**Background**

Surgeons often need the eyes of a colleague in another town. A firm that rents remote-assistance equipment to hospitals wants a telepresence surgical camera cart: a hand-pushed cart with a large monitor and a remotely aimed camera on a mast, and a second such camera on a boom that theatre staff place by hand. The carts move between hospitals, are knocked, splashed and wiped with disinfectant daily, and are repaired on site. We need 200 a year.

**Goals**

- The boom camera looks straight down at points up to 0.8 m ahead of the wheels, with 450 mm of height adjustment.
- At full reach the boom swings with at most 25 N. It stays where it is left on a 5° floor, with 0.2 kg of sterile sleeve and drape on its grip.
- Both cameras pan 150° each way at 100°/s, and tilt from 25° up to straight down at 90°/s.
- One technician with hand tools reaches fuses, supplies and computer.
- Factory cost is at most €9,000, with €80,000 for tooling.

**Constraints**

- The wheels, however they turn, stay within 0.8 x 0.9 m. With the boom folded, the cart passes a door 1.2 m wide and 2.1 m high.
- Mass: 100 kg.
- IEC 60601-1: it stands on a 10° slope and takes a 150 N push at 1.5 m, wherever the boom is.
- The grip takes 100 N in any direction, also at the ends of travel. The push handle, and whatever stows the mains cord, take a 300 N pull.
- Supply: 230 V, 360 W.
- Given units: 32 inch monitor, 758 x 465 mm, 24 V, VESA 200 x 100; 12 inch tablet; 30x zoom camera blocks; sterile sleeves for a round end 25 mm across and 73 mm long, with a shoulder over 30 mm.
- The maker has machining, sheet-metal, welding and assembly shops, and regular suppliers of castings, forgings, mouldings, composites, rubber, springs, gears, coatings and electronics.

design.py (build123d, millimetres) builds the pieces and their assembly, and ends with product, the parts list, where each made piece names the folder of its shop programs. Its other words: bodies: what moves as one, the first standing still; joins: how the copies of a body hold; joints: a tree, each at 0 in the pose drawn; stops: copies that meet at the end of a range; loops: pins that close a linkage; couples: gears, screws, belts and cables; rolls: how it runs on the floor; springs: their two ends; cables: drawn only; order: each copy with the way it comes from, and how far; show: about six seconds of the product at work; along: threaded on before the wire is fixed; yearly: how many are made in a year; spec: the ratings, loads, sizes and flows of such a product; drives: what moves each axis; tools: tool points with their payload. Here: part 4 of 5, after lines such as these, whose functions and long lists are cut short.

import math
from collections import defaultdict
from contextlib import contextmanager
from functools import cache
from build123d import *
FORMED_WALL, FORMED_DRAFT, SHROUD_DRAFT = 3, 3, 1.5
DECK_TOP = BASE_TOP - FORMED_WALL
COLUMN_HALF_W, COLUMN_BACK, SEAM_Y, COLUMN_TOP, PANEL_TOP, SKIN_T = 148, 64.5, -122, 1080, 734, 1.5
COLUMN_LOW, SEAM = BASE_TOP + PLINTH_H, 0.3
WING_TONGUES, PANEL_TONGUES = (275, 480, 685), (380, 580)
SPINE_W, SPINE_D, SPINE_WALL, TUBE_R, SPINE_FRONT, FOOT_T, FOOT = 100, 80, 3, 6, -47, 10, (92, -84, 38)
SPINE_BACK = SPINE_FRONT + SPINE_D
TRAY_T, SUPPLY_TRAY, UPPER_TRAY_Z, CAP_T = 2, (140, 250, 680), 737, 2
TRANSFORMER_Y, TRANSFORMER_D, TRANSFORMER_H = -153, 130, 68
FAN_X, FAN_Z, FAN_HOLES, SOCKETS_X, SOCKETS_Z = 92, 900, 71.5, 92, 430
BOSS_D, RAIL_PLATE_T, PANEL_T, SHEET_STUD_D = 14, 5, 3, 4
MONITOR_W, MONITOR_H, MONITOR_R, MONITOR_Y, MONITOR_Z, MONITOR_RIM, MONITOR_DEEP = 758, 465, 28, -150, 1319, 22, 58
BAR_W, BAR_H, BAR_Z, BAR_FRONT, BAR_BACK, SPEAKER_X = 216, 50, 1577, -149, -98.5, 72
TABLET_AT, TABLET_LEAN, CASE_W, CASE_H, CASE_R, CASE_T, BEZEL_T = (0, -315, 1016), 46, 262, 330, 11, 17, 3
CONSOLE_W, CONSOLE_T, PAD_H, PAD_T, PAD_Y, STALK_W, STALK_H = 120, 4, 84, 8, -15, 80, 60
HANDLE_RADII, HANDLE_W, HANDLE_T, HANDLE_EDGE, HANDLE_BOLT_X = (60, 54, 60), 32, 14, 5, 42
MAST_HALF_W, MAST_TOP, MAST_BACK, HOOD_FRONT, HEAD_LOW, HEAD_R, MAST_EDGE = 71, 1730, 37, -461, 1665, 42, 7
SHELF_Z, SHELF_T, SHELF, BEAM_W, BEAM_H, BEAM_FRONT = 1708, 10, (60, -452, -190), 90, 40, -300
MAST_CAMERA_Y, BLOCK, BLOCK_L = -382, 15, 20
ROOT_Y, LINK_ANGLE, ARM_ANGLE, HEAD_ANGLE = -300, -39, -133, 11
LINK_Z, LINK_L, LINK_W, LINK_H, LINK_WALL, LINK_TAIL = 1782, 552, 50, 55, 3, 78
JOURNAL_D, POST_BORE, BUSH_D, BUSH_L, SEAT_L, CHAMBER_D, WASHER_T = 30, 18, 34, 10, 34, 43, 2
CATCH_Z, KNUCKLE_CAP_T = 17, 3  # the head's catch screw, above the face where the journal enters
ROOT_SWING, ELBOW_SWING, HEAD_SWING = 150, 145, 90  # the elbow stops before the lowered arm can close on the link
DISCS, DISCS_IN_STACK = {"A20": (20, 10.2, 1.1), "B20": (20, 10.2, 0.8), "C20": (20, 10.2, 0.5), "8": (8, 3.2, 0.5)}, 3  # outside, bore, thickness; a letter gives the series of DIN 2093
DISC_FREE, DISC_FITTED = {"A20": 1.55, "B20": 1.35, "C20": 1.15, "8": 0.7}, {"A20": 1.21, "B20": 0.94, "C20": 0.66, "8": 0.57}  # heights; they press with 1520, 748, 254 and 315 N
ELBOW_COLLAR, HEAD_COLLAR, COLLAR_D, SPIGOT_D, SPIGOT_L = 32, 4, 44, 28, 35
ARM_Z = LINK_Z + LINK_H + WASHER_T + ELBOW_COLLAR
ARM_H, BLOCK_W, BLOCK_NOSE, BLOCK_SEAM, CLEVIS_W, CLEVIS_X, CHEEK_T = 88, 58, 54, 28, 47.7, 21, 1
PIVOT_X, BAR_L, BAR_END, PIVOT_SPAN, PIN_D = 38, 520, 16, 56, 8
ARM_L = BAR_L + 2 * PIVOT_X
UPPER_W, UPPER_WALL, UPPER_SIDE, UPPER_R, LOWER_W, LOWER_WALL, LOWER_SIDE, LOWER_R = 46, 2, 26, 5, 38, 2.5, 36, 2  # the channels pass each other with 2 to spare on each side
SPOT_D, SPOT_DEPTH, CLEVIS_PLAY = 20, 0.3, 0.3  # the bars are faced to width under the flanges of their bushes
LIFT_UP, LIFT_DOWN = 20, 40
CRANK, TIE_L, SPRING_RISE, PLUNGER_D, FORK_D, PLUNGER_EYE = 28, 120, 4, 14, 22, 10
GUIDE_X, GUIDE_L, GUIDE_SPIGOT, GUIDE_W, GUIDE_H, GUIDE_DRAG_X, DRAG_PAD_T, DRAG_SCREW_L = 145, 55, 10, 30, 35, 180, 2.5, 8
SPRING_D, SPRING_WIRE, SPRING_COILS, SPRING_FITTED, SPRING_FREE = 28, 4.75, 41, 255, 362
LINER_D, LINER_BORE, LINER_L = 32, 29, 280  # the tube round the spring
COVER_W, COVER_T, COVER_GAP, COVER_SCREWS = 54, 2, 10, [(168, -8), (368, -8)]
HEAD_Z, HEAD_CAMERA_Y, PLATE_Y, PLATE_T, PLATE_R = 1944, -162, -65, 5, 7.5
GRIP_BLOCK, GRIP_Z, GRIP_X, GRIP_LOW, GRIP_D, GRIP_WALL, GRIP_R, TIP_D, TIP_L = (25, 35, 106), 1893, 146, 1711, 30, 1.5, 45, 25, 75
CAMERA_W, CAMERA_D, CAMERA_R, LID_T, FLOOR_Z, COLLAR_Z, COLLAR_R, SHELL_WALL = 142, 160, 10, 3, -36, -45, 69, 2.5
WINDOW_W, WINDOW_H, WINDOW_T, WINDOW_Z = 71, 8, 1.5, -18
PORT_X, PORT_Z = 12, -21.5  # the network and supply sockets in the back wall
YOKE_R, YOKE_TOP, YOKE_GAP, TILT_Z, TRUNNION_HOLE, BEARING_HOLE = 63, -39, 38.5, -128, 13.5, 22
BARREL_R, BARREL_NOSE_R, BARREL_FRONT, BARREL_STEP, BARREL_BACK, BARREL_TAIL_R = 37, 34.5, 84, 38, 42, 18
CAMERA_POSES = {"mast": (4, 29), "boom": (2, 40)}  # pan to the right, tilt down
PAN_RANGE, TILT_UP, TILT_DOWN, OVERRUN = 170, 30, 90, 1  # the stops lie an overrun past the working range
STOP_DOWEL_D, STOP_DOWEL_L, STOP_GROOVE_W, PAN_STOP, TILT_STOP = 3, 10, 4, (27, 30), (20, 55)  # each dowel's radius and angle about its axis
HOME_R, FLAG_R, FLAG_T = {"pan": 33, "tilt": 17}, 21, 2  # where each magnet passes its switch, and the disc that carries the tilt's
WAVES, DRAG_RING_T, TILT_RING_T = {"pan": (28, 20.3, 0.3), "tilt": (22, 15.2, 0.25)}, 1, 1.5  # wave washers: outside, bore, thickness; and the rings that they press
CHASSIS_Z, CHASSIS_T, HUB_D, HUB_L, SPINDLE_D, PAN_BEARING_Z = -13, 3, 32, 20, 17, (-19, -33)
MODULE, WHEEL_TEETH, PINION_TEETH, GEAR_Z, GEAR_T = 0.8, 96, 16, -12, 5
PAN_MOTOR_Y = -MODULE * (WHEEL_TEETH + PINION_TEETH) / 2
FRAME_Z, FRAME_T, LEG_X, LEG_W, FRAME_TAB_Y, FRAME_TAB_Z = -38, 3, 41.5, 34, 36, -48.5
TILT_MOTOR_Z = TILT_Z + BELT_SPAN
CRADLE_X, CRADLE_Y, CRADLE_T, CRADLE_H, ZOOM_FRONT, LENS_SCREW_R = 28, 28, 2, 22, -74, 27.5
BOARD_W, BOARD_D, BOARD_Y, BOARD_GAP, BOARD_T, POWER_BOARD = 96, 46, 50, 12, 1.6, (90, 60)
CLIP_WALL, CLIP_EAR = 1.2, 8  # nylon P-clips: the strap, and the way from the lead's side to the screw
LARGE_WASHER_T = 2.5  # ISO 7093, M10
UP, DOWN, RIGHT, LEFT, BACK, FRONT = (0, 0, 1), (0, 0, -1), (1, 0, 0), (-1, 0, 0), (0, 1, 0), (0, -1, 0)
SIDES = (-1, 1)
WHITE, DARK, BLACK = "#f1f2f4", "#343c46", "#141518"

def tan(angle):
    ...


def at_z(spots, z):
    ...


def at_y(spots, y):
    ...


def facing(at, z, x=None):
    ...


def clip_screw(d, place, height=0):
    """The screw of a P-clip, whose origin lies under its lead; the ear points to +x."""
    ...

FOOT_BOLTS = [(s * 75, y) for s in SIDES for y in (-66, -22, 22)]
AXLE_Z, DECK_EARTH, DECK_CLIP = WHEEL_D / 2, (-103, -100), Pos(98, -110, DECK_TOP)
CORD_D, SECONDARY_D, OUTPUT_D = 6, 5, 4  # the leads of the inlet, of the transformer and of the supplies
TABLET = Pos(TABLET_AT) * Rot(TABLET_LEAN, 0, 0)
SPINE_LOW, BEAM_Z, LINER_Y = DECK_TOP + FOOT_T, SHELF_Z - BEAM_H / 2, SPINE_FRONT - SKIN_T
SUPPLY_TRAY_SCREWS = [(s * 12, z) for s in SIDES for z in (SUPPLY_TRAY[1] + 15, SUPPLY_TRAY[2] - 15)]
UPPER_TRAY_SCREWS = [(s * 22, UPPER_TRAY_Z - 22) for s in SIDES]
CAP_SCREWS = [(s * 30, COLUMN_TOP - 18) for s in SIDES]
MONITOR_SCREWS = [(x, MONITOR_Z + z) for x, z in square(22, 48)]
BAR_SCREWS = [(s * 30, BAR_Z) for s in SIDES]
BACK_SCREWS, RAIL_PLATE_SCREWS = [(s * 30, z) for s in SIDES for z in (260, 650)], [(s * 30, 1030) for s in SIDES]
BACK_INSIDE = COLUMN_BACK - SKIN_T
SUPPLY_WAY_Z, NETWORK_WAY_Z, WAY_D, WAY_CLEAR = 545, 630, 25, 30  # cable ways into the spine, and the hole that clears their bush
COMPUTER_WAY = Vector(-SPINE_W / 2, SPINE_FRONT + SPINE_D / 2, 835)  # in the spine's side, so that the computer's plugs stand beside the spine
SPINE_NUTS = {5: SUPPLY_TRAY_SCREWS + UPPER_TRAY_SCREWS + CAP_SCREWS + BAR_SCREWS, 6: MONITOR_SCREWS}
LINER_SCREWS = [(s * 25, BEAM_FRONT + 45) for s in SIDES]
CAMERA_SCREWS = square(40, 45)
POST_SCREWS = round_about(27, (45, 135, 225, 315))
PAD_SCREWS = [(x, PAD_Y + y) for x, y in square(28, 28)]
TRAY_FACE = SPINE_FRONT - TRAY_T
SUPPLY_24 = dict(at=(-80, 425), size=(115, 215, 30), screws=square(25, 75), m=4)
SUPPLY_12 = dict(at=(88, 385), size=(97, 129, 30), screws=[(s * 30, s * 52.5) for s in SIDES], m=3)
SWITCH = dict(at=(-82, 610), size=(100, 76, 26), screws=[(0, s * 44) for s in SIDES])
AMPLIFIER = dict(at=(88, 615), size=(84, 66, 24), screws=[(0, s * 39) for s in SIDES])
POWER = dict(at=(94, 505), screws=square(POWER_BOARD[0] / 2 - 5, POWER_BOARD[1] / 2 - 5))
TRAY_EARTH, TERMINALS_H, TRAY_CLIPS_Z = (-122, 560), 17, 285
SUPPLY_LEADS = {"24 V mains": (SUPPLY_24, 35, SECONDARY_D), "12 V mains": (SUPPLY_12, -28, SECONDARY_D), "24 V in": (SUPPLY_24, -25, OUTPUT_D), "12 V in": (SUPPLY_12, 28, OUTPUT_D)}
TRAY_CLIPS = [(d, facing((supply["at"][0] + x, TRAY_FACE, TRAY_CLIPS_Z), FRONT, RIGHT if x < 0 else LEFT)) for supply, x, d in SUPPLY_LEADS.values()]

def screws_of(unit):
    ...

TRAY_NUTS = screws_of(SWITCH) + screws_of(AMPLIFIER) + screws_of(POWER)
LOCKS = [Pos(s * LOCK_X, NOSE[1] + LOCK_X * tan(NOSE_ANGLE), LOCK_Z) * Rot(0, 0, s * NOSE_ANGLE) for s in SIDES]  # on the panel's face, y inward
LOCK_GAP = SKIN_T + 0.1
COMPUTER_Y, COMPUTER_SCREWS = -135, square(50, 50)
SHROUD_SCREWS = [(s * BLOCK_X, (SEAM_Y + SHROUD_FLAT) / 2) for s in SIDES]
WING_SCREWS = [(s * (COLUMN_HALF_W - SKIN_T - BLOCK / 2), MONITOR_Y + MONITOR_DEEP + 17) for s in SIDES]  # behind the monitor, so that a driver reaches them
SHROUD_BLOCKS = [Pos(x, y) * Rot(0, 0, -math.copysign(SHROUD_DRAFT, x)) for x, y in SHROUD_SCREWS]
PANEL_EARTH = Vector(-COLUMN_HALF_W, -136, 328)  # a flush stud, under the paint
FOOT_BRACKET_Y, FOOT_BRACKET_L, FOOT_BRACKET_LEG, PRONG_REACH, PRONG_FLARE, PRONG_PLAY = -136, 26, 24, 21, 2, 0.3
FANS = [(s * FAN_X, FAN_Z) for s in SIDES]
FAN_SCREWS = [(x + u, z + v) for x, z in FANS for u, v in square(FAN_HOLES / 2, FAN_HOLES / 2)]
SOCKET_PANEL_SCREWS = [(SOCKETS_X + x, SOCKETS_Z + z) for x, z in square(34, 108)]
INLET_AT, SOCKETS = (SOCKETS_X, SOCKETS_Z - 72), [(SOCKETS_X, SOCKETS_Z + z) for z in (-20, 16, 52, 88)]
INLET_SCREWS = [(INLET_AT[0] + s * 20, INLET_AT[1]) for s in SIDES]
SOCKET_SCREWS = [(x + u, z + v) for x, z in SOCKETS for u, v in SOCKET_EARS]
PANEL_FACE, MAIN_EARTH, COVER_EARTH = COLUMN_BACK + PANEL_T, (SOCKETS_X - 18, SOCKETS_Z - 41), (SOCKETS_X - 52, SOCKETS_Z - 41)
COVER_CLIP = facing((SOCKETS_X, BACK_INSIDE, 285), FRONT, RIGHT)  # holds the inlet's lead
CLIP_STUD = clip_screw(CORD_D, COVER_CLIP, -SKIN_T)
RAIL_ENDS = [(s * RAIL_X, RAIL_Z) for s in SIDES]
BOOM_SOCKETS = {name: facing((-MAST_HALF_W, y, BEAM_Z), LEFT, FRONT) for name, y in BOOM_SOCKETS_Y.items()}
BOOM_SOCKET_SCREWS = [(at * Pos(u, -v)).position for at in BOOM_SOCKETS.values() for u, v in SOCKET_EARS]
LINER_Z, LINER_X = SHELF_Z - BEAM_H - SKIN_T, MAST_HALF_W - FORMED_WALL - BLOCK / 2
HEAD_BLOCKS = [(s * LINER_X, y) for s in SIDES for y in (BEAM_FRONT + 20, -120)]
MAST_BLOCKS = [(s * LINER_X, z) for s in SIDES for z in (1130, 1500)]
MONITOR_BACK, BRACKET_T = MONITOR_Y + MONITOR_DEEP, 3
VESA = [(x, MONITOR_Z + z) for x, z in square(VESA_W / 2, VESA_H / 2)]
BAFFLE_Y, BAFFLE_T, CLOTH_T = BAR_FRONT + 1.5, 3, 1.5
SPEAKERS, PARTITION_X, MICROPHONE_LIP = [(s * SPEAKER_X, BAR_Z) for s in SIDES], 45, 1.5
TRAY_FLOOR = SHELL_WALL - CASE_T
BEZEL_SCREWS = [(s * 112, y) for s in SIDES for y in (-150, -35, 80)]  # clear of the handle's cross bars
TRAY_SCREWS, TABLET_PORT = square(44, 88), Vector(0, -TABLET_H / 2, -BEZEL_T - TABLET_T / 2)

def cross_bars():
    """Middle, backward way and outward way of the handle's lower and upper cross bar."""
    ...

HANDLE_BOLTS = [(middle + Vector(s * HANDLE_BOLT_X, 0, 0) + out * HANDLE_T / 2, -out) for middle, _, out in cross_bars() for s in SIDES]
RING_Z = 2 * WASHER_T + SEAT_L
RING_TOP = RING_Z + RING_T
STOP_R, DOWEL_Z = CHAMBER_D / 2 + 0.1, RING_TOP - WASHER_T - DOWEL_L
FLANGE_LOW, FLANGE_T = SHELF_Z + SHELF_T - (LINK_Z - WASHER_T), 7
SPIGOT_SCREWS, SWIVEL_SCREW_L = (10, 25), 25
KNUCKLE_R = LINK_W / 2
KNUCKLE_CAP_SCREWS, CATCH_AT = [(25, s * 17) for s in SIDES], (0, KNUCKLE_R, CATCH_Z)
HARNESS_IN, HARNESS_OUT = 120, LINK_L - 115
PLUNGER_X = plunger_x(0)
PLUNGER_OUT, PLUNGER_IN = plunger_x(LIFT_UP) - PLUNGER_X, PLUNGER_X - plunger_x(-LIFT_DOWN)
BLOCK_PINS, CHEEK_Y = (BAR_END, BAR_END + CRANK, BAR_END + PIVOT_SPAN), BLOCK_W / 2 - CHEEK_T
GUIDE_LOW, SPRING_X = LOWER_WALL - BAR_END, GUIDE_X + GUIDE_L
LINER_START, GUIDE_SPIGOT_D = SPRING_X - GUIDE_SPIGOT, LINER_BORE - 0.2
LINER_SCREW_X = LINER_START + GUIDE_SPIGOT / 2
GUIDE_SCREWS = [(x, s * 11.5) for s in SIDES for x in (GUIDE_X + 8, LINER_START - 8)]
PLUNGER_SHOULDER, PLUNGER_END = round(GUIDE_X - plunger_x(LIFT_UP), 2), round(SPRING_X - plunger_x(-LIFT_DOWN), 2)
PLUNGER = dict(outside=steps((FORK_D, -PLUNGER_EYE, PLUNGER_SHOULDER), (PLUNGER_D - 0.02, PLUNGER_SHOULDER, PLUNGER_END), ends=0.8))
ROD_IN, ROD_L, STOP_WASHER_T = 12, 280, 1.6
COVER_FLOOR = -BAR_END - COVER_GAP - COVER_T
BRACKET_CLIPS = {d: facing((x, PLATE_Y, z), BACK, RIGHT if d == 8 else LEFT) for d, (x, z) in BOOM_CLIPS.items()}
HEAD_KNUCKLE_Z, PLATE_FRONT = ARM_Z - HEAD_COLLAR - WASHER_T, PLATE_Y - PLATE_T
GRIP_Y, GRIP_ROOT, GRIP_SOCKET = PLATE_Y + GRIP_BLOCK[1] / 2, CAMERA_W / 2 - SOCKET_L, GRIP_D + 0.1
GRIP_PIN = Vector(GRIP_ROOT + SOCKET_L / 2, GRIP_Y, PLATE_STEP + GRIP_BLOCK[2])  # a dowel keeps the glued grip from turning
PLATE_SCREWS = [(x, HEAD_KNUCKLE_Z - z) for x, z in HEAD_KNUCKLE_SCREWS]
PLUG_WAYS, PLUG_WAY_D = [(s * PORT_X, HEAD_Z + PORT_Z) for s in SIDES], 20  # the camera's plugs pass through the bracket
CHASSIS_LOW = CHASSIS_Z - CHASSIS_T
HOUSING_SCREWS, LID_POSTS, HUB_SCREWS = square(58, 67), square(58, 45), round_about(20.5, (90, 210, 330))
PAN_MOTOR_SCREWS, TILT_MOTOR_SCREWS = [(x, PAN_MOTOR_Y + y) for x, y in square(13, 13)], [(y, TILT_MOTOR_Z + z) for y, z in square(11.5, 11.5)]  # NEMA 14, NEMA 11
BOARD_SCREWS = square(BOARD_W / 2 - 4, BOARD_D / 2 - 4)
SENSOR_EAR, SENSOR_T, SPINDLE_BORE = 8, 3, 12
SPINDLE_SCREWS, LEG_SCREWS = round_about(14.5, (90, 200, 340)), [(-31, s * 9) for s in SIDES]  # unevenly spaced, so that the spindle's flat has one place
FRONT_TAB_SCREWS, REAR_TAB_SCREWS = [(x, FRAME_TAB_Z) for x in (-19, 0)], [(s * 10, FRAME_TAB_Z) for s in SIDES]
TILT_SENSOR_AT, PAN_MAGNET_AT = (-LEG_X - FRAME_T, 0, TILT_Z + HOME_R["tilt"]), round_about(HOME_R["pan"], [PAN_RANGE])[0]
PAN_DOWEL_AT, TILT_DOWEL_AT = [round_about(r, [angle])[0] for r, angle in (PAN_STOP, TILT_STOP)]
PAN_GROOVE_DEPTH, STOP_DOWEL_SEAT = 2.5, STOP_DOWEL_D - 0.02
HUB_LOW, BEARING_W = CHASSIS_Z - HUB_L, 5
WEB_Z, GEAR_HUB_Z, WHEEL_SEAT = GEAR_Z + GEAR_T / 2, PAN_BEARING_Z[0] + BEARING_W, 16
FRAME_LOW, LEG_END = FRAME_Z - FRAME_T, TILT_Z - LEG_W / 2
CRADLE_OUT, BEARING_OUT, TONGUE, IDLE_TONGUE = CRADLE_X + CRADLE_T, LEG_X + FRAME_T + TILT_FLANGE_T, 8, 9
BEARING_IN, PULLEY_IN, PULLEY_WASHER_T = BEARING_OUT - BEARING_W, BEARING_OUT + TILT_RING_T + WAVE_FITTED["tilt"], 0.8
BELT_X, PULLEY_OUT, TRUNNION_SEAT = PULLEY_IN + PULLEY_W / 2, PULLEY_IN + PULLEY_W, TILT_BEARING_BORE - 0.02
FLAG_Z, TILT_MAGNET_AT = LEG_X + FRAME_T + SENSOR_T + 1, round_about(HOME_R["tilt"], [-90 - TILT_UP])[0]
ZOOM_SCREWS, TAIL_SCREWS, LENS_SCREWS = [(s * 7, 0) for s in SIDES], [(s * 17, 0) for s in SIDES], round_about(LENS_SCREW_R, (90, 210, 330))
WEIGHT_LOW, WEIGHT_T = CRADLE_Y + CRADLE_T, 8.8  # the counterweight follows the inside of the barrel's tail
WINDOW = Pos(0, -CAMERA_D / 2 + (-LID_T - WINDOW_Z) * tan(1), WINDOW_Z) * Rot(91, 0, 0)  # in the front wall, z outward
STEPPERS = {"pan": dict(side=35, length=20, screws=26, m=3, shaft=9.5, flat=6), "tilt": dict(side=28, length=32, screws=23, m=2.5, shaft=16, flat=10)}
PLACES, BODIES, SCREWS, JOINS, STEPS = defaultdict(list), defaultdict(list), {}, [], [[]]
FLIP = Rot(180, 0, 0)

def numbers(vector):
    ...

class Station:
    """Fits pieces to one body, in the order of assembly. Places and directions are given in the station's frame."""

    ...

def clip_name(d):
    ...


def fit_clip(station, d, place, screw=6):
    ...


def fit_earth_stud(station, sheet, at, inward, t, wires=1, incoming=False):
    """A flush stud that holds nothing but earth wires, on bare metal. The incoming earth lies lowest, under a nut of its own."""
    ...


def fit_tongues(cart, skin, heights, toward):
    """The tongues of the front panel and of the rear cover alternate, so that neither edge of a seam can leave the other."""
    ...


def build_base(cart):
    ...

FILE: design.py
def build_column(cart):
    with cart.aside("spine", UP, 60):
        spine = cart.fit("Spine", weld=cart.fit("Spine foot"))
        beam = cart.fit("Head beam", comes=FRONT, weld=spine)
        cart.fit("Camera shelf", weld=beam)
        cart.at(TABLET).fit("Console pad", weld=cart.fit("Console stalk", comes=FRONT, weld=spine))
        for name, spots in (("Cover boss", BACK_SCREWS), ("Rail boss", RAIL_PLATE_SCREWS)):
            cart.fit_all(name, [facing(p, BACK) for p in at_y(spots, SPINE_BACK)], BACK, weld=spine)
        for m, spots in SPINE_NUTS.items():
            cart.fit_all(f"Rivet nut M{m}", [facing(p, FRONT) for p in at_y(spots, SPINE_FRONT)], FRONT, 15, crimp=spine)
        cart.fit_all("Spine bush", [facing((0, SPINE_FRONT, z), BACK) for z in (SUPPLY_WAY_Z, NETWORK_WAY_Z)], FRONT, 10, snap=spine)
        cart.fit("Spine bush", facing(COMPUTER_WAY, RIGHT), LEFT, 10, snap=spine)
    cart.screw("ISO4762", 10, 20, at_z(FOOT_BOLTS, SPINE_LOW), DOWN)
    with cart.aside("supply tray", FRONT, 300):
        tray = cart.fit("Supply tray")
        cart.fit_all("Clinch nut M3", [facing(p, BACK) for p in at_y(TRAY_NUTS, SPINE_FRONT)], BACK, 5, press=tray)
        fit_earth_stud(cart, tray, at_y([TRAY_EARTH], SPINE_FRONT)[0], FRONT, TRAY_T, 2)
        for d, at in TRAY_CLIPS:
            cart.fit("Clinch nut M4", facing(clip_screw(d, at, -TRAY_T), BACK), BACK, 5, press=tray)
            fit_clip(cart, d, at, 8)
        for name, unit in (("Supply 24 V", SUPPLY_24), ("Supply 12 V", SUPPLY_12), ("Network switch", SWITCH), ("Audio amplifier", AMPLIFIER)):
            cart.fit(name, Pos(at_y([unit["at"]], TRAY_FACE)[0]), FRONT)
            if "m" in unit:
                cart.screw("ISO7380", unit["m"], 6, at_y(screws_of(unit), SPINE_FRONT), FRONT)
            else:
                cart.screw("ISO7380", 3, 6, at_y(screws_of(unit), TRAY_FACE - 2), BACK)
        cart.fit_all("Standoff M3x10", [facing(p, FRONT) for p in at_y(screws_of(POWER), TRAY_FACE)], FRONT)
        cart.fit("Power board", POWER_AT, FRONT)
        cart.screw("ISO7380", 3, 6, at_y(screws_of(POWER), TRAY_FACE - 10 - BOARD_T), BACK)
    cart.screw("ISO7380", 5, 12, at_y(SUPPLY_TRAY_SCREWS, TRAY_FACE), BACK)
    core = cart.at(Pos(0, TRANSFORMER_Y, DECK_TOP))
    core.fit("Transformer")
    core.fit("Large washer M8", Pos(0, 0, TRANSFORMER_H))
    core.screw("ISO4762", 8, 80, [(0, 0, TRANSFORMER_H + 2)], DOWN)
    cart.fit("Column cap", comes=FRONT, travel=300)
    cart.screw("ISO7380", 5, 12, at_y(CAP_SCREWS, SPINE_FRONT - CAP_T), BACK)
    with cart.aside("shroud", FRONT, 300):
        shroud = cart.fit("Upper shroud")
        cart.fit_all("Cover block", [at * Pos(0, 0, UPPER_TRAY_Z) for at in SHROUD_BLOCKS] + [at * Pos(0, 0, COLUMN_TOP) * FLIP for at in SHROUD_BLOCKS], BACK, glue=shroud)
        cart.fit("Window seal", comes=FRONT, travel=30, glue=shroud)
    cart.screw("TAPPING", 2.9, 9.5, at_z(SHROUD_SCREWS, COLUMN_TOP + CAP_T), DOWN)
    with cart.aside("computer tray", [(0, 0, -20), (0, -13, 0), (0, 0, -48), (0, -300, 0)]):
        tray = cart.fit("Upper tray")
        for lock in LOCKS:
            cart.at(lock).fit("Clinch nut M5", facing((0, LOCK_GAP + TRAY_T, 0), BACK), BACK, 5, press=tray)
        cart.fit("Computer", Pos(0, COMPUTER_Y, UPPER_TRAY_Z))
        cart.screw("ISO7380", 4, 8, [(x, COMPUTER_Y + y, UPPER_TRAY_Z - TRAY_T) for x, y in COMPUTER_SCREWS], UP)
    cart.screw("ISO7380", 5, 12, at_y(UPPER_TRAY_SCREWS, TRAY_FACE), BACK)
    cart.screw("TAPPING", 2.9, 9.5, at_z(SHROUD_SCREWS, UPPER_TRAY_Z - TRAY_T), UP)
    with cart.aside("rear cover", BACK, 300):
        cover = cart.fit("Rear cover")
        fit_tongues(cart, cover, WING_TONGUES, FRONT)
        cart.fit("Clip stud", facing(CLIP_STUD, FRONT), BACK, 15, press=cover)
        cart.fit(clip_name(CORD_D), COVER_CLIP, FRONT, 15)
        cart.fit("Lock nut M4", facing(clip_screw(CORD_D, COVER_CLIP, 2 * CLIP_WALL), FRONT), FRONT, 15)
        cart.fit_all("Clinch nut M3", [facing(p, FRONT) for p in at_y(SOCKET_PANEL_SCREWS, BACK_INSIDE)], FRONT, 5, press=cover)
        fit_earth_stud(cart, cover, at_y([COVER_EARTH], COLUMN_BACK)[0], FRONT, SKIN_T)
        cart.fit_all("Fan", [facing(p, FRONT, RIGHT) for p in at_y(FANS, BACK_INSIDE)], FRONT, 200)
        cart.screw("ISO7380", 4, 10, at_y(FAN_SCREWS, COLUMN_BACK), FRONT)
        cart.fit("Cord rail", comes=BACK)
        cart.fit("Rail plate", comes=FRONT, travel=200)
        cart.screw("ISO7380", 6, 16, at_y(RAIL_ENDS, BACK_INSIDE - RAIL_PLATE_T), BACK)
        cart.fit_all("Cover block", [Pos(p) * FLIP for p in at_z(WING_SCREWS, COLUMN_TOP)], glue=cover)
        with cart.aside("socket panel", BACK, 40):
            fit_earth_stud(cart, cart.fit("Socket panel"), at_y([MAIN_EARTH], PANEL_FACE)[0], FRONT, PANEL_T, 2, incoming=True)
            cart.fit("Mains inlet", facing(at_y([INLET_AT], PANEL_FACE)[0], BACK, RIGHT), BACK)
            cart.screw("ISO7380", 3, 6, at_y(INLET_SCREWS, PANEL_FACE + 3), FRONT)
            cart.fit_all("Panel socket", [facing(p, BACK, RIGHT) for p in at_y(SOCKETS, PANEL_FACE)], BACK, 40)
            cart.screw("ISO7380", 3, 6, at_y(SOCKET_SCREWS, PANEL_FACE + 2), FRONT)
        cart.screw("ISO7380", 3, 6, at_y(SOCKET_PANEL_SCREWS, PANEL_FACE), FRONT)
    cart.screw("ISO7380", 4, 8, at_y(BACK_SCREWS, COLUMN_BACK), FRONT)
    cart.screw("ISO7380", 4, 12, at_y(RAIL_PLATE_SCREWS, COLUMN_BACK), FRONT)
    cart.screw("TAPPING", 2.9, 9.5, at_z(WING_SCREWS, COLUMN_TOP + CAP_T), DOWN)
    with cart.aside("front panel", FRONT, 200):  # it goes on last, and comes off with its two screws alone
        panel = cart.fit("Front panel")
        fit_earth_stud(cart, panel, PANEL_EARTH, RIGHT, SKIN_T)
        fit_tongues(cart, panel, PANEL_TONGUES, BACK)
        for s in SIDES:
            cart.fit("Foot bracket", facing((s * (COLUMN_HALF_W - SKIN_T), FOOT_BRACKET_Y, COLUMN_LOW), UP, (s, 0, 0)), (-s, 0, 0), 20, glue=panel)
    for lock in LOCKS:
        cart.at(lock).fit("Panel washer", facing((0, 0, 0), FRONT), FRONT, 20)
        cart.at(lock).fit("Panel screw", facing((0, -1, 0), FRONT, UP), FRONT, 20)


def build_console(cart):
    console = cart.at(TABLET)
    with console.aside("handle", UP, 100):
        cart.fit("Handle")
        cart.fit("Console plate", comes=sum((back for _, back, _ in cross_bars()), Vector()).normalized())
        for at, way in HANDLE_BOLTS:
            cart.screw("ISO7380", 8, 30, [at], way)
            cart.fit("Lock nut M8", facing(at + way * (HANDLE_T + CONSOLE_T), way, RIGHT), way, 15)
    console.screw("ISO7380", 6, 12, at_z(PAD_SCREWS, -CASE_T), DOWN)
    tray = console.fit("Tablet tray")
    console.screw("ISO7380", 4, 8, at_z(TRAY_SCREWS, TRAY_FLOOR), DOWN)
    console.fit_all("Tablet pad", [Pos(s * 70, 0, 0) for s in SIDES], glue=tray)
    console.fit("Tablet")
    console.fit("Tablet bezel", travel=30)
    for s in SIDES:
        console.screw("TAPPING", 2.9, 9.5, [p for p in at_z(BEZEL_SCREWS, -CASE_T) if p[0] * s > 0], UP, [(0, 0, -45), (s * 60, 0, 0)])


def build_camera(mount, which):
    """A pan-tilt camera that hangs from the station's origin."""
    pan, tilt = CAMERA_POSES[which]
    yoke = mount.at(Rot(0, 0, pan), f"{which} yoke")
    barrel = yoke.at(Pos(0, 0, TILT_Z) * Rot(tilt, 0, 0), f"{which} barrel")
    pan_motor = mount.at(Pos(0, PAN_MOTOR_Y, CHASSIS_LOW))
    pan_rotor = mount.at(Pos(0, PAN_MOTOR_Y, 0) * Rot(0, 0, 180 / PINION_TEETH - pan * WHEEL_TEETH / PINION_TEETH), f"{which} pan rotor")
    tilt_motor = yoke.at(facing((LEG_X, 0, TILT_MOTOR_Z), RIGHT, BACK))
    tilt_rotor = tilt_motor.at(Location(), f"{which} tilt rotor")

    pan_dowel = mount.fit("Stop dowel", Pos(*PAN_DOWEL_AT, GEAR_Z + PAN_GROOVE_DEPTH - 0.5 - STOP_DOWEL_L), DOWN, 15, press=mount.fit("Camera chassis"))
    hub = mount.fit("Pan hub", comes=DOWN)
    mount.screw("ISO10642", 3, 6, at_z(HUB_SCREWS, CHASSIS_Z), DOWN)
    for z, comes in zip(PAN_BEARING_Z, (UP, DOWN)):
        if comes == DOWN:
            yoke.fit("Bearing spacer", Pos(0, 0, z + BEARING_W), DOWN, 30)
        mount.put([mount.copy("Pan bearing outer", Pos(0, 0, z), press=hub), yoke.copy("Pan bearing inner", Pos(0, 0, z))], comes, 20)
    pan_drive = [pan_motor.copy("Pan motor"), pan_rotor.copy("Pan motor shaft", Pos(0, 0, CHASSIS_LOW))]
    mount.put(pan_drive, DOWN, 30)
    mount.screw("ISO10642", 3, 6, at_z(PAN_MOTOR_SCREWS, CHASSIS_Z), DOWN)
    mount.fit("Home switch", Pos(HOME_R["pan"], 0, CHASSIS_LOW - SENSOR_T), DOWN, 20)
    mount.screw("ISO7045", 2.5, 6, [(HOME_R["pan"] + SENSOR_EAR, 0, CHASSIS_LOW - SENSOR_T)], UP)
    spots = [(x, BOARD_Y + y) for x, y in BOARD_SCREWS]
    mount.fit_all(f"Standoff M3x{BOARD_GAP}", [Pos(p) * FLIP for p in at_z(spots, CHASSIS_LOW)], DOWN)
    mount.fit("Camera board", BOARD_AT, DOWN, 30)
    mount.screw("ISO7045", 3, 6, at_z(spots, BOARD_AT.position.Z), UP)
    with mount.aside(f"{which} housing", DOWN, 50):
        housing = mount.fit("Camera housing")
        pane = mount.at(WINDOW)
        window = pane.fit("Camera window", travel=10, glue=housing)
        pane.fit("Status lamp", Pos(0, 0, -4.7), DOWN, 10, glue=window)
    mount.screw("TAPPING", 2.9, 9.5, at_z(HOUSING_SCREWS, CHASSIS_Z), DOWN)

    with yoke.aside(f"{which} yoke", DOWN, 50):
        frame = yoke.fit("Yoke frame")
        legs = {-1: yoke.fit("Idle leg", comes=DOWN), 1: frame}
        yoke.screw("ISO10642", 3, 6, at_z(LEG_SCREWS, FRAME_Z), DOWN)
        yoke.fit("Cable bush", facing((-LEG_X - FRAME_T, 0, TILT_MOTOR_Z), RIGHT), LEFT, 10, snap=legs[-1])
        spindle = yoke.fit("Pan spindle")
        yoke.screw("ISO10642", 3, 6, at_z(SPINDLE_SCREWS, FRAME_Z + 3), DOWN)
        yoke.fit("Pan wave washer", Pos(0, 0, FRAME_Z + 3), travel=40)
        yoke.fit("Drag ring", Pos(0, 0, HUB_LOW - DRAG_RING_T), travel=40)
        yoke.fit("Spindle sleeve", Pos(0, 0, FRAME_LOW), DOWN, 45, press=spindle)
        tilt_drive = [tilt_motor.copy("Tilt motor"), tilt_rotor.copy("Tilt motor shaft")]
        yoke.put(tilt_drive, [(-20, 0, 0), (0, 0, -110)])
        yoke.screw("ISO7045", 2.5, 6, [(LEG_X + FRAME_T, y, z) for y, z in TILT_MOTOR_SCREWS], LEFT)
        small = tilt_rotor.fit("Motor pulley", Pos(0, 0, BELT_X - LEG_X), travel=20, glue=tilt_drive[1])
        yoke.fit("Home switch", facing(TILT_SENSOR_AT, LEFT, UP), LEFT, 20)
        yoke.screw("ISO7045", 2.5, 6, [Vector(TILT_SENSOR_AT) + Vector(-SENSOR_T, 0, SENSOR_EAR)], RIGHT)
        tilt_dowel = yoke.fit("Stop dowel", facing((-LEG_X, TILT_DOWEL_AT[0], TILT_Z + TILT_DOWEL_AT[1]), LEFT), LEFT, 15, press=legs[-1])
        with yoke.aside(f"{which} barrel", DOWN, 100):
            barrel.fit("Zoom block")
            cradle = barrel.fit("Cradle", comes=BACK)
            barrel.fit("Counterweight", facing((0, 0, 0), BACK, RIGHT), BACK)
            barrel.screw("ISO10642", 3, 16, at_y(ZOOM_SCREWS, WEIGHT_LOW + WEIGHT_T), FRONT)
            barrel.fit("Barrel tail", comes=BACK)
            barrel.screw("ISO7045", 3, 10, at_y(TAIL_SCREWS, CRADLE_Y + CRADLE_T + SHELL_WALL), FRONT)
            barrel.fit("Barrel nose", comes=FRONT, travel=120)
            barrel.fit("Lens ring", facing((0, 0, 0), FRONT, RIGHT), FRONT, 20)
            barrel.screw("ISO10642", 2.5, 14, at_y(LENS_SCREWS, 0.5 - BARREL_FRONT), BACK)
        idle_side, drive_side = [barrel.at(facing((0, 0, 0), (s, 0, 0), BACK)) for s in SIDES]
        drive_side.fit("Drive trunnion", travel=40)
        races = []
        for s in SIDES:
            seat = facing((s * BEARING_IN, 0, 0), (s, 0, 0))
            races.append(barrel.copy("Tilt bearing inner", seat))
            yoke.put([yoke.copy("Tilt bearing outer", Pos(0, 0, TILT_Z) * seat, glue=legs[s]), races[-1]], (s, 0, 0), 20)
        flag = idle_side.fit("Idle trunnion", travel=40, glue=[cradle, races[0]])  # retaining compound takes the play out of its flats
        idle_side.fit("Home magnet", Pos(*TILT_MAGNET_AT, FLAG_Z), travel=10, glue=flag)
        drive_side.fit("Pulley spacer", travel=20)
        drive_side.fit("Tilt drag ring", Pos(0, 0, BEARING_OUT), travel=20)
        drive_side.fit("Tilt wave washer", Pos(0, 0, BEARING_OUT + TILT_RING_T), travel=20)
        large = drive_side.fit("Tilt pulley", Pos(0, 0, BELT_X), travel=20)
        drive_side.fit("Large washer M3.5", Pos(0, 0, PULLEY_OUT), travel=10)
        drive_side.screw("ISO7380", 3, 35, [(0, 0, PULLEY_OUT + PULLEY_WASHER_T)], DOWN)
        STEPS[-1].append({"put": [belt := yoke.copy("Tilt belt", facing((BELT_X, 0, TILT_Z), RIGHT, BACK))], "in_place": "wound"})  # slipped over the pulleys
        yoke.fit("Yoke front", comes=FRONT, travel=150)
        yoke.screw("TAPPING", 2.9, 9.5, at_y(FRONT_TAB_SCREWS, FRAME_T - FRAME_TAB_Y), FRONT)
        yoke.fit("Yoke rear", Rot(0, 0, 180), BACK, 150)
        yoke.screw("ISO7045", 3, 6, at_y(REAR_TAB_SCREWS, FRAME_TAB_Y + SHELL_WALL), FRONT)
    with yoke.aside(f"{which} pan wheel", UP, 20):
        wheel = yoke.fit("Pan wheel")
        yoke.fit("Home magnet", Pos(*PAN_MAGNET_AT, GEAR_Z), DOWN, 10, press=wheel)  # the hole's rim is then staked hot
    JOINS.append([wheel, spindle, "press"])
    yoke.fit("Circlip 16", Pos(0, 0, WEB_Z + 0.05), travel=10, snap=spindle)
    pinion = pan_rotor.fit("Pan pinion", travel=20, glue=pan_drive[1])  # once the wheel has cooled
    # The yoke's leads are now plugged into the board from above.
    mount.fit_all("Standoff M3x10", [Pos(p) for p in at_z(LID_POSTS, CHASSIS_Z)])
    with mount.aside(f"{which} lid", UP, 20):
        lid = mount.fit("Camera lid")
        mount.fit_all("Clinch nut M4", [Pos(p) * FLIP for p in at_z(CAMERA_SCREWS, -LID_T)], DOWN, 5, press=lid)
    mount.screw("ISO10642", 3, 8, at_z(LID_POSTS, 0), DOWN)

    for joint, on, moves, axis, ends, meet in ((f"{which} pan", mount, yoke, UP, [s * (PAN_RANGE + OVERRUN) - pan for s in SIDES], [wheel, pan_dowel]),
                                               (f"{which} tilt", yoke, barrel, RIGHT, [-TILT_UP - OVERRUN - tilt, TILT_DOWN + OVERRUN - tilt], [flag, tilt_dowel])):
        hinge(joint, on, moves, axis, range=ends)
        STOPS.extend({"joint": joint, "at": end, "between": meet} for end in ends)
    hinge(f"{which} pan rotor", mount, pan_rotor, UP)
    hinge(f"{which} tilt rotor", yoke, tilt_rotor, UP)
    COUPLES.append({"follows": f"{which} pan rotor", "drive": f"{which} pan", "ratio": -WHEEL_TEETH / PINION_TEETH, "between": [pinion, wheel]})
    COUPLES.append({"follows": f"{which} tilt rotor", "drive": f"{which} tilt", "between": [small, large], "belt": belt})
    DRIVES.append({"joint": f"{which} pan", "by": pan_drive, "rated": 0.3, "peak": 0.42, "speed": 100})
    DRIVES.append({"joint": f"{which} tilt", "by": tilt_drive, "rated": 0.2, "peak": 0.27, "speed": 90})
    return mount, yoke, barrel

def build_mast(cart):
    with cart.aside("mast camera", FRONT, 200):
        camera = build_camera(cart.at(Pos(0, MAST_CAMERA_Y, SHELF_Z)), "mast")
    cart.screw("ISO4762", 4, 16, [(x, MAST_CAMERA_Y + y, SHELF_Z + SHELF_T) for x, y in CAMERA_SCREWS], DOWN)
    post = cart.fit("Root post", ROOT_AT, travel=50)
    cart.screw("ISO10642", 6, 16, [(x, ROOT_Y + y, SHELF_Z + SHELF_T + FLANGE_T) for x, y in POST_SCREWS], DOWN)
    for way, x in ((FRONT, LEFT), (BACK, RIGHT)):  # the halves are butted and glued
        cart.fit("Cap seal", facing((0, SPINE_FRONT + SPINE_D / 2, COLUMN_TOP + CAP_T), UP, x), way, 60, glue="Column cap-1")
    liner = cart.fit("Mast liner", comes=RIGHT, travel=200)
    cart.screw("ISO7380", 3, 6, at_z(LINER_SCREWS, LINER_Z), UP)
    for name, s in (("Left mast cover", -1), ("Right mast cover", 1)):
        with cart.aside(name.lower(), (s, 0, 0), 150):
            cover = cart.fit(name)
            places = [facing(p, BACK, RIGHT) for p in at_y(MAST_BLOCKS, SPINE_FRONT)] + [Pos(p) for p in at_z(HEAD_BLOCKS, LINER_Z + SKIN_T)]
            cart.fit_all("Cover block", [at for at in places if at.position.X * s > 0], (-s, 0, 0), 80, glue=cover)
            if s < 0:
                for seal in ("Hood seal", "Mast seal"):
                    cart.fit(seal, comes=RIGHT, travel=10, glue=cover)
                for socket, at in BOOM_SOCKETS.items():
                    cart.fit(socket, at, LEFT, 40)
                    cart.fit("Socket plate", at * Pos(0, 0, -FORMED_WALL), RIGHT, 40)
                cart.screw("ISO7380", 3, 10, [p + Vector(-2, 0, 0) for p in BOOM_SOCKET_SCREWS], RIGHT)
    cart.screw("TAPPING", 2.9, 9.5, at_y(MAST_BLOCKS, LINER_Y), BACK)
    cart.screw("TAPPING", 2.9, 9.5, at_z(HEAD_BLOCKS, LINER_Z), UP)
    cart.fit("Post collar", Pos(0, ROOT_Y, MAST_TOP + 1.8), press=post)
    cart.fit("Liner bush", facing((0, LINER_Y, BAR_Z), BACK), FRONT, 10, snap=liner)
    cart.fit("Spine bush", facing((0, SPINE_FRONT, MONITOR_Z), BACK), FRONT, 10, snap="Spine-1")
    cart.fit_all("Audio spacer", [facing(p, FRONT) for p in at_y(BAR_SCREWS, LINER_Y)], FRONT)
    case = cart.fit("Audio bar", comes=FRONT)
    cart.screw("ISO4762", 5, 65, at_y(BAR_SCREWS, BAR_BACK - 3.5), BACK)
    with cart.aside("baffle", FRONT, 40):
        baffle = cart.fit("Audio baffle", glue=case)
        cart.fit_all("Speaker", [facing(p, BACK) for p in at_y(SPEAKERS, BAFFLE_Y + BAFFLE_T)], BACK, glue=baffle)
        ear = cart.at(facing((0, BAFFLE_Y + BAFFLE_T, BAR_Z), BACK))
        ear.fit("Microphone", Pos(0, 0, MICROPHONE_LIP), press=ear.fit("Microphone holder", glue=baffle))
        cart.fit("Audio cloth", comes=FRONT, glue=baffle)
    cart.fit("Monitor bracket", comes=FRONT)
    cart.screw("ISO4762", 6, 16, at_y(MONITOR_SCREWS, LINER_Y - BRACKET_T), BACK)
    cart.put([cart.copy("Monitor"), cart.copy("Monitor screen"), cart.copy("Monitor window")], FRONT, 60)
    cart.screw("ISO4762", 4, 12, at_y(VESA, MONITOR_BACK + BRACKET_T), FRONT)
    return camera


def fill_knuckle(seat, body):
    """The stop pin and the two bushes; a stepped mandrel sets each bush flush."""
    seat.fit("Stop pin", Pos(STOP_R, 0, DOWEL_Z), DOWN, 50, press=body)
    seat.fit("Swivel bush", comes=DOWN, travel=20, press=body)
    seat.fit("Swivel bush", Pos(0, 0, SEAT_L - BUSH_L), travel=40, press=body)


def stack_discs(station, size, low):
    """Disc springs, turned alternately; gives the height of the stack's top."""
    height = DISC_FITTED[size]
    for k in range(DISCS_IN_STACK):
        station.fit(f"Disc spring {size}", Pos(0, 0, low + (k + 1) * height) * FLIP if k % 2 else Pos(0, 0, low + k * height), travel=25)
    return low + DISCS_IN_STACK * height


def close_swivel(name, post, seat, discs):
    """Friction washer, stop ring, washer, disc springs and the screw that sets the drag; then the cap."""
    washer = seat.fit("Friction washer", Pos(0, 0, SEAT_L), travel=30)
    stop = post.fit(f"{name} stop ring", Pos(0, 0, RING_Z), travel=30)
    post.fit("Large washer M10", Pos(0, 0, RING_TOP), travel=30)
    post.fit("Swivel screw", Pos(0, 0, stack_discs(post, discs, RING_TOP + LARGE_WASHER_T)), travel=45)
    seat.fit("Knuckle cap", Pos(0, 0, LINK_H), travel=10)
    seat.screw("ISO10642", 3, 8, at_z(KNUCKLE_CAP_SCREWS, LINK_H + KNUCKLE_CAP_T), DOWN)
    return washer, stop


def build_spring_arm(elbow):
    """The parallelogram on its elbow block; gives the stations of the lower bar and of the front block."""
    lower = elbow.at(Pos(PIVOT_X, 0, BAR_END), "lower bar")
    upper = elbow.at(Pos(PIVOT_X, 0, BAR_END + PIVOT_SPAN) * FLIP, "upper bar")
    front = elbow.at(Pos(ARM_L, 0, 0) * Rot(0, 0, 180), "front block")
    plunger = lower.at(facing((PLUNGER_X, 0, SPRING_RISE), RIGHT, UP), "plunger")
    tie = lower.at(facing((0, 0, CRANK), FRONT, (PLUNGER_X, 0, SPRING_RISE - CRANK)), "tie link")

    def block(end, name, collar):
        body = end.fit("End block")
        end.fit(name, Pos(0, 0, -collar) * FLIP, DOWN, 50)
        end.screw("ISO10642", 5, 12, [(CLEVIS_X, 0, z) for z in SPIGOT_SCREWS], LEFT)
        return body

    def pins(end, body, heights):
        end.fit_all("Pivot pin", [facing((PIVOT_X, -27.5, z), BACK) for z in heights], FRONT, 60, press=body)

    def bushes(rail, name, body, width):
        for s in SIDES:
            rail.fit_all(name, [facing((x, s * (width / 2 - SPOT_DEPTH), 0), (0, s, 0)) for x in (0, BAR_L)], (0, s, 0), 10, press=body)

    back_block = block(elbow, "Elbow post", ELBOW_COLLAR)
    with lower.aside("lower bar", RIGHT, 60):
        bushes(lower, "Lower bush", lower.fit("Lower bar"), LOWER_W)
        with lower.aside("spring unit", UP, 60):
            guide = lower.fit("Spring guide")
            with lower.aside("plunger", LEFT, 130):
                body = plunger.fit("Plunger")
                tie.fit("Tie bush", travel=30, press=tie.fit("Tie link", comes=LEFT, travel=30))
                plunger.fit("Dowel 6x20", facing((0, -10, 0), BACK), FRONT, 25, press=body)
            plunger.fit("Spring rod", Pos(0, 0, PLUNGER_END - ROD_IN + ROD_L), travel=30)
            washer = plunger.fit("Washer M8", Pos(0, 0, PLUNGER_END), travel=ROD_L)
            plunger.fit("Lock nut M8", Pos(0, 0, PLUNGER_END + STOP_WASHER_T), travel=ROD_L)
            along = plunger.at(Pos(0, 0, -PLUNGER_X))
            fixed = along.at(Location(), lower.body)
            fixed.fit("Spring liner", Pos(0, 0, LINER_START), travel=300)
            fixed.screw("ISO7380", 3, 6, [(LINER_D / 2, 0, LINER_SCREW_X)], LEFT)
            fixed.fit("Balance spring", Pos(0, 0, SPRING_X), travel=300)
            along.fit("Spring seat", Pos(0, 0, SPRING_X + SPRING_FITTED), travel=50)  # a fixture holds the spring short for it
        lower.screw("ISO7380", 4, 10, at_z(GUIDE_SCREWS, -BAR_END), UP)
        brake = lower.at(Pos(GUIDE_DRAG_X, 0, SPRING_RISE - PLUNGER["outside"][-2][0] / 2) * FLIP)
        drag = brake.fit("Drag pad", travel=25)
        brake.fit("Drag screw", Pos(0, 0, stack_discs(brake, "8", DRAG_PAD_T) + DRAG_SCREW_L), travel=20)
    pins(elbow, back_block, BLOCK_PINS[:2])
    with front.aside("front block", LEFT, 60):
        front_block = block(front, "Head post", HEAD_COLLAR)
    pins(front, front_block, BLOCK_PINS[:1])
    with elbow.aside("upper bar", UP, 80):
        bushes(upper, "Upper bush", upper.fit("Upper bar"), UPPER_W)
    for end, body in ((elbow, back_block), (front, front_block)):
        pins(end, body, BLOCK_PINS[2:])
        for s in SIDES:
            end.fit("Cheek cover", Pos(0, s * (CHEEK_Y + CHEEK_T / 2), 0), (0, s, 0), 10, glue=body)
    lower.fit_all("Cover spacer", [Pos(p) for p in at_z(COVER_SCREWS, -BAR_END - COVER_GAP)], DOWN)
    lower.fit("Cable cover", comes=DOWN)
    lower.screw("ISO7380", 3, 16, at_z(COVER_SCREWS, COVER_FLOOR), UP)

    hinge("lift", elbow, lower, FRONT, range=[-LIFT_DOWN, LIFT_UP], holds_by=[drag, "Plunger-1"])
    hinge("upper pivot", elbow, upper, BACK)
    hinge("level", lower, front.at(Pos(PIVOT_X, 0, BAR_END)), BACK)
    hinge("tie", plunger, tie.at(Pos(TIE_L, 0, 0)), UP)
    JOINTS.append({"name": "plunger", "type": "slide", "on": lower.body, "moves": plunger.body, "at": plunger.point(0, 0, 0), "axis": lower.way(RIGHT), "range": [round(-PLUNGER_IN, 2), round(PLUNGER_OUT, 2)]})
    LOOPS.append({"between": [upper.body, front.body], "at": upper.point(BAR_L, 0, 0), "axis": lower.way(FRONT)})
    LOOPS.append({"between": [tie.body, elbow.body], "at": tie.point(0, 0, 0), "axis": lower.way(FRONT)})
    STOPS.extend({"joint": "lift", "at": end, "between": [meets, guide]} for end, meets in ((-LIFT_DOWN, washer), (LIFT_UP, "Plunger-1")))
    SPRINGS.append({"copy": "Balance spring-1", "from": [lower.body, along.point(0, 0, SPRING_X)], "to": [plunger.body, along.point(0, 0, SPRING_X + SPRING_FITTED)]})
    return lower, front


def build_head(head, seat):
    bracket = head.fit("Head bracket")
    block = head.fit("Grip block", comes=BACK, weld=bracket)
    head.fit("Grip tip", Pos(GRIP_X, GRIP_Y, GRIP_LOW), DOWN, 40, glue=head.fit("Grip", comes=RIGHT, glue=block))
    head.fit("Dowel 6x20", Pos(GRIP_PIN) * FLIP, travel=25, press=block)
    head.fit_all("Bracket bush", [facing(p, FRONT, DOWN) for p in at_y(PLUG_WAYS, PLATE_Y)], BACK, 10, snap=bracket)
    with head.aside("head knuckle", BACK, 60):
        fill_knuckle(seat, seat.fit("Head knuckle"))
    head.screw("ISO10642", 5, 16, at_y(PLATE_SCREWS, PLATE_FRONT), BACK)
    with head.aside("boom camera", FRONT, 200):
        camera = build_camera(head.at(Pos(0, HEAD_CAMERA_Y, HEAD_Z)), "boom")
    head.screw("ISO10642", 4, 10, [(x, HEAD_CAMERA_Y + y, HEAD_Z + PLATE_T) for x, y in CAMERA_SCREWS], DOWN)
    for d, at in BRACKET_CLIPS.items():
        fit_clip(head, d, at)
    return camera


def swivel(name, on, moves, swing, posed, fitted, pin):
    washer, stop = fitted
    hinge(name, on, moves, UP, range=[-swing - posed, swing - posed], holds_by=[washer, stop])
    STOPS.extend({"joint": name, "at": s * swing - posed, "between": [stop, pin]} for s in SIDES)


def build_boom(cart):
    root = cart.at(ROOT_AT)
    link = cart.at(Pos(0, ROOT_Y, LINK_Z) * Rot(0, 0, LINK_ANGLE), "link")
    far = link.at(Pos(LINK_L, 0, LINK_H) * Rot(0, 180, 0))
    elbow = link.at(Pos(LINK_L, 0, ARM_Z - LINK_Z) * Rot(0, 0, ARM_ANGLE - LINK_ANGLE), "elbow block")
    head = elbow.at(Pos(ARM_L, 0, -ARM_Z) * Rot(0, 0, HEAD_ANGLE - ARM_ANGLE), "head")
    seat = head.at(Pos(0, 0, HEAD_KNUCKLE_Z) * Rot(0, 0, -90) * FLIP)

    root.fit("Thrust washer")
    with link.aside("link", UP, 80):
        tube = link.fit("Link tube")
        knuckles = [(end, end.fit(name, comes=LEFT, travel=30, weld=tube)) for end, name in ((link, "Root knuckle"), (far, "Elbow knuckle"))]
        for end, body in knuckles:
            fill_knuckle(end, body)
        link.fit_all("Link bush", [facing((x, KNUCKLE_R, LINK_H / 2), FRONT) for x in (HARNESS_IN, HARNESS_OUT)], BACK, 10, snap=tube)
    swivel("root", cart, link, ROOT_SWING, LINK_ANGLE + 90, close_swivel("Root", root, link, "A20"), "Stop pin-1")

    post = elbow.at(Pos(0, 0, -ELBOW_COLLAR) * FLIP)
    post.fit("Thrust washer", comes=DOWN)
    with elbow.aside("spring arm", UP, 100):
        lower, front = build_spring_arm(elbow)
    swivel("elbow", link, elbow, ELBOW_SWING, ARM_ANGLE - LINK_ANGLE, close_swivel("Elbow", post, far, "B20"), "Stop pin-2")

    post = front.at(Pos(0, 0, -HEAD_COLLAR) * FLIP)
    post.fit("Thrust washer", travel=60)
    with head.aside("head", DOWN, 60):
        camera = build_head(head, seat)
    swivel("head", front, head, HEAD_SWING, HEAD_ANGLE - ARM_ANGLE - 90, close_swivel("Head", post, seat, "C20"), "Stop pin-3")
    seat.screw("ISO10642", 5, 12, [CATCH_AT], FRONT)
    return link, elbow, lower, front, head, camera


def hinge(name, on, moves, axis, **more):
    JOINTS.append({"name": name, "type": "hinge", "on": on.body, "moves": moves.body, "at": moves.point(0, 0, 0), "axis": moves.way(axis), **more})


JOINTS, STOPS, LOOPS, COUPLES, DRIVES, SPRINGS = [], [], [], [], [], []
ROOT_AT = Pos(0, ROOT_Y, LINK_Z - WASHER_T) * Rot(0, 0, 90)
POWER_AT = facing((POWER["at"][0], TRAY_FACE - 10, POWER["at"][1]), FRONT, RIGHT)
BOARD_AT = Pos(0, BOARD_Y, CHASSIS_LOW - BOARD_GAP - BOARD_T)
CART = Station("cart")
build_base(CART)
build_column(CART)
MAST_CAMERA = build_mast(CART)
build_console(CART)
LINK, ELBOW, LOWER, FRONT_BLOCK, HEAD, BOOM_CAMERA = build_boom(CART)


BOARD_PLUGS = {"supply": (-PORT_X, 15.8), "network": (PORT_X, 14.4), "zoom video": (29, 13), "zoom supply": (29, 4), "tilt motor": (-29, 13), "tilt home": (-29, 4),
               "pan motor": (42, -6), "pan home": (42, 7), "lamp": (-42, 4)}
POWER_PLUGS = {"24 V in": (-22, -22), "12 V in": (22, -24), "monitor": (-30, 21), "computer": (-20, 21), "mast camera": (-6, 23), "boom camera": (6, 23), "network and audio": (18, 23), "fans": (30, 23)}
INLET_PEGS = [("24 V in", -3.4, 5.6, 1.8), *[("12 V in", s * 4.5, 2.5, 1) for s in SIDES]]  # of the Mega-Fit 76829 and Micro-Fit 43045 headers: x and y from the lead, diameter
PLUG_H_ON_BOARD, BEND = 8, 4  # height of a mated plug; radius of a cable's bends, in diameters


def cable(d, finish, *stretches):
    """A cable along corners, each stretch in the frame of the station that carries it; the corners are rounded."""
    corners = [(station.body, Vector(station.point(*p))) for station, *points in stretches for p in points]
    runs = [b - a for (_, a), (_, b) in zip(corners, corners[1:])]
    through = [[corners[0][0], numbers(corners[0][1]), numbers(runs[0].normalized())]]
    wants = [0, *[BEND * d * tan(a.get_angle(b) / 2) for a, b in zip(runs, runs[1:])], 0]
    for k, (into, out) in enumerate(zip(runs, runs[1:]), 1):
        back = wants[k] * min(1, 0.98 * into.length / (wants[k - 1] + wants[k] or 1), 0.98 * out.length / (wants[k] + wants[k + 1] or 1))
        body, p = corners[k]
        through += [[body, numbers(p + way * s * back), numbers(way)] for way, s in ((into.normalized(), -1), (out.normalized(), 1)) if back or s > 0]
    return {"d": d, "finish": finish, "through": [*through, [corners[-1][0], numbers(corners[-1][1]), numbers(runs[-1].normalized())]]}


def from_power(plug, out):
    """A lead's first two corners, at its plug on the power board."""
    return [(POWER_AT * Pos(*POWER_PLUGS[plug], z)).position for z in (BOARD_T + PLUG_H_ON_BOARD, out)]


def at_plug(plug, dx=0, dy=0):
    return (BOARD_AT * Pos(*BOARD_PLUGS[plug], BOARD_T + PLUG_H_ON_BOARD)).position + Vector(dx, dy, 0)


def camera_wires(mount, yoke, barrel):
    low, over, arm = at_plug("lamp").Z, -LID_T - 2, -FLAG_Z - FLAG_T - 4
    through_spindle = lambda plug, dy, x, y: [at_plug(plug, 0, dy), (at_plug(plug).X, at_plug(plug).Y + dy, over), (x, y, over), (x, y, -20)]
    return [*[cable(1.4, RUBBER, (mount, at_plug("pan motor", s), (42 + s, 28, -24), (30 + s, 14, -26), (30 + s, PAN_MOTOR_Y - s, -26), (17.5, PAN_MOTOR_Y - s, -26))) for s in SIDES],
            cable(1.5, RUBBER, (mount, at_plug("pan home"), (51, 50, low), (51, 20, low), (38, 10, CHASSIS_LOW - 2), (36, 3.5, CHASSIS_LOW - 1.5))),
            *[cable(1, RUBBER, (mount, at_plug("lamp", 1.3 * s) - Vector(0, 0, PLUG_H_ON_BOARD), at_plug("lamp", 1.3 * s), (-52 + s, 48, -24), (-52 + s, -50, -24), (-30, -68, -23 + s), (-8, -67, WINDOW_Z - 1 + s), (s * 1.25, -71.2, WINDOW_Z))) for s in SIDES],
            *[cable(1.4, RUBBER, (mount, *through_spindle("tilt motor", 2 * s, -2, s - 1.6)), (yoke, (-2, s - 1.6, TILT_MOTOR_Z), (LEG_X - STEPPERS["tilt"]["length"], s * 2, TILT_MOTOR_Z))) for s in SIDES],
            cable(1.5, RUBBER, (mount, *through_spindle("tilt home", 0, -2, 1.4)), (yoke, (-1, 0, TILT_MOTOR_Z + 2), (arm + 3, -2, TILT_MOTOR_Z + 2), (arm + 5, -7, -92), (-LEG_X - 4.5, -7, -102), (-LEG_X - 4.5, -3.5, -106))),
            *[cable(2, RUBBER, (mount, *through_spindle(plug, 0, 2, 1.2 * s)), (yoke, (1, 1.2 * s, TILT_MOTOR_Z - 2), (arm, 1.2 * s, TILT_MOTOR_Z - 2), (arm, 1.2 * s, TILT_Z)), (barrel, (-40, 1.2 * s, 0), (-22, 1.2 * s, 0)))
              for plug, s in (("zoom supply", -1), ("zoom video", 1))]]


def into_camera(mount, plug):
    return mount, *[(BOARD_PLUGS[plug][0], CAMERA_D / 2 + y, PORT_Z) for y in (24, -3.5)]


def through_clip(d, place, way=1):
    """Two corners, before and behind a P-clip."""
    return [(place * Pos(0, way * y, d / 2 + CLIP_WALL)).position for y in (-12, 12)]


def terminal(lead):
    """The last corners of a lead to a supply's screw terminals, from under its clip."""
    (supply, x, d), (_, clip) = SUPPLY_LEADS[lead], TRAY_CLIPS[list(SUPPLY_LEADS).index(lead)]
    (u, z), (_, h, deep) = supply["at"], supply["size"]
    return [*sorted(through_clip(d, clip), key=lambda p: p.Z), *[(u + x, TRAY_FACE - deep / 2 - 3.5, z - h / 2 + dz) for dz in (-6, TERMINALS_H)]]


def boom_lead(d, finish, socket, plug, *stretches):
    """From its socket in the mast's head, over the boom and through its clip to the camera."""
    clip = sorted(through_clip(d, BRACKET_CLIPS[d]), key=lambda p: p.Z)
    return cable(d, finish, (CART, *[(BOOM_SOCKETS[socket] * Pos(0, 0, z)).position for z in (2, 45)]), *stretches,
                 (HEAD, clip[0] + Vector(-4, 22, -18), *clip, (clip[1].X + 6, PLATE_Y + 10 + 2 * d, HEAD_Z + PORT_Z + d / 2), (BOARD_PLUGS[plug][0], PLATE_Y + 10 + 2 * d, HEAD_Z + PORT_Z)), into_camera(BOOM_CAMERA[0], plug))


def up_the_spine(plug, out, x, dz, y, z):
    return [*from_power(plug, out), (x, TRAY_FACE - 10 - out, SUPPLY_WAY_Z + dz), (x, y, SUPPLY_WAY_Z + dz), (x, y, z)]


def out_of_computer(x, dy):
    """From a socket in the computer's back, beside the spine: room for a plug 45 long, then up to the way in."""
    y = COMPUTER_WAY.Y + dy
    return [(x, COMPUTER_BACK, 770), (x, y, 770), (-80, y, COMPUTER_WAY.Z - 25), (-80, y, COMPUTER_WAY.Z)]


def earth_wire(*corners):
    return cable(3, "#7ab317 plastic", (CART, *corners))


RUBBER, SLEEVE = "black rubber", f"{WHITE} plastic"
COMPUTER_BACK, INLET_BACK, SOCKET_BACK = COMPUTER_Y + 70, PANEL_FACE - 30, 26 - MAST_HALF_W
MAIN_STUD, COVER_STUD, TRAY_STUD = [Vector(x, y - 1.7, z) for (x, z), y in ((MAIN_EARTH, COLUMN_BACK), (COVER_EARTH, BACK_INSIDE), (TRAY_EARTH, TRAY_FACE))]
DECK_SCREW, PANEL_STUD, SWITCH_FACE = Vector(*DECK_EARTH, DECK_TOP + 1.7), PANEL_EARTH + Vector(SKIN_T + 1.7, 0, 0), TRAY_FACE - SWITCH["size"][2]
# Every lead of the rear cover has a service loop that lets it come 300 back, and the front panel's earth wire one that lets it be stood aside.
CABLES = [
    cable(CORD_D, RUBBER, (CART, (INLET_AT[0], INLET_BACK, INLET_AT[1]), (INLET_AT[0], 14, INLET_AT[1]), (INLET_AT[0], 24, 322), *through_clip(CORD_D, COVER_CLIP, -1), (96, 56, 232),
                           (125, 14, 232), (125, 14, 420), (125, -30, 420), (125, -30, 232), (100, -72, 232), *through_clip(CORD_D, DECK_CLIP, -1), (96, TRANSFORMER_Y, 226), (TRANSFORMER_D / 2, TRANSFORMER_Y, 236))),
    earth_wire((INLET_AT[0] - 8, INLET_BACK, INLET_AT[1]), (INLET_AT[0] - 8, 18, INLET_AT[1]), (MAIN_STUD.X - 2, 18, 378), MAIN_STUD + (-2, -14, -11), MAIN_STUD + (0, 0, -5.5)),
    earth_wire(MAIN_STUD + (-5.5, 0, 0), MAIN_STUD + (-11, -14, 0), COVER_STUD + (11, -13, 0), COVER_STUD + (5.5, 0, 0)),
    earth_wire(MAIN_STUD + (-1, 0, 5.5), MAIN_STUD + (-3, -14, 11), (60, 30, 410), (60, 30, 520), (60, -25, 520), (60, -25, 234), (60, -58, 234), (-100, -58, 234), (-132, -92, 250), (-132, -92, TRAY_STUD.Z), TRAY_STUD + (-5.5, 0, 0)),
    earth_wire(TRAY_STUD + (0, 0, -5.5), TRAY_STUD + (0, -50, -15), (TRAY_STUD.X, DECK_SCREW.Y, 250), DECK_SCREW + (-10, 0, 18), DECK_SCREW + (-5.5, 0, 0)),
    earth_wire(DECK_SCREW + (0, -5.5, 0), DECK_SCREW + (0, -14, 18), (DECK_SCREW.X, -130, 255), (DECK_SCREW.X, -130, 480), (DECK_SCREW.X, -170, 480), (-112, -165, 290), PANEL_STUD + (14, 0, -20), PANEL_STUD + (0, 0, -5.5)),
    *[cable(SECONDARY_D, RUBBER, (CART, (s * 46, TRANSFORMER_Y + 46, 250), (terminal(lead)[0].X, -78, 250), *terminal(lead))) for s, lead in zip(SIDES, ("24 V mains", "12 V mains"))],
    *[cable(OUTPUT_D, RUBBER, (CART, *from_power(lead, 42), (terminal(lead)[0].X, -98, 440), (terminal(lead)[0].X, -98, 256), (terminal(lead)[0].X, -58, 256), *terminal(lead))) for lead in ("24 V in", "12 V in")],
    cable(4, RUBBER, (CART, *from_power("computer", 46), (118, -105, 690), (118, -105, 770), (95, -105, 770))),
    cable(3, RUBBER, (CART, *from_power("network and audio", 24), (112, -83, 560), (112, -62, 566), (112, -62, 582))),
    cable(3, RUBBER, (CART, *from_power("network and audio", 62), (-50, -121, 556), (-50, -62, 556), (-50, -62, 572))),
    *[cable(3, RUBBER, (CART, *from_power("fans", out), (s * 126, -59 - out, 700), (s * 138, -35, 700), (s * 138, -35, 590), (s * 138, 35, 590), (s * FAN_X, 50, 790), (s * FAN_X, 50, FAN_Z - 40)))
      for s, out in ((1, 30), (-1, 70))],
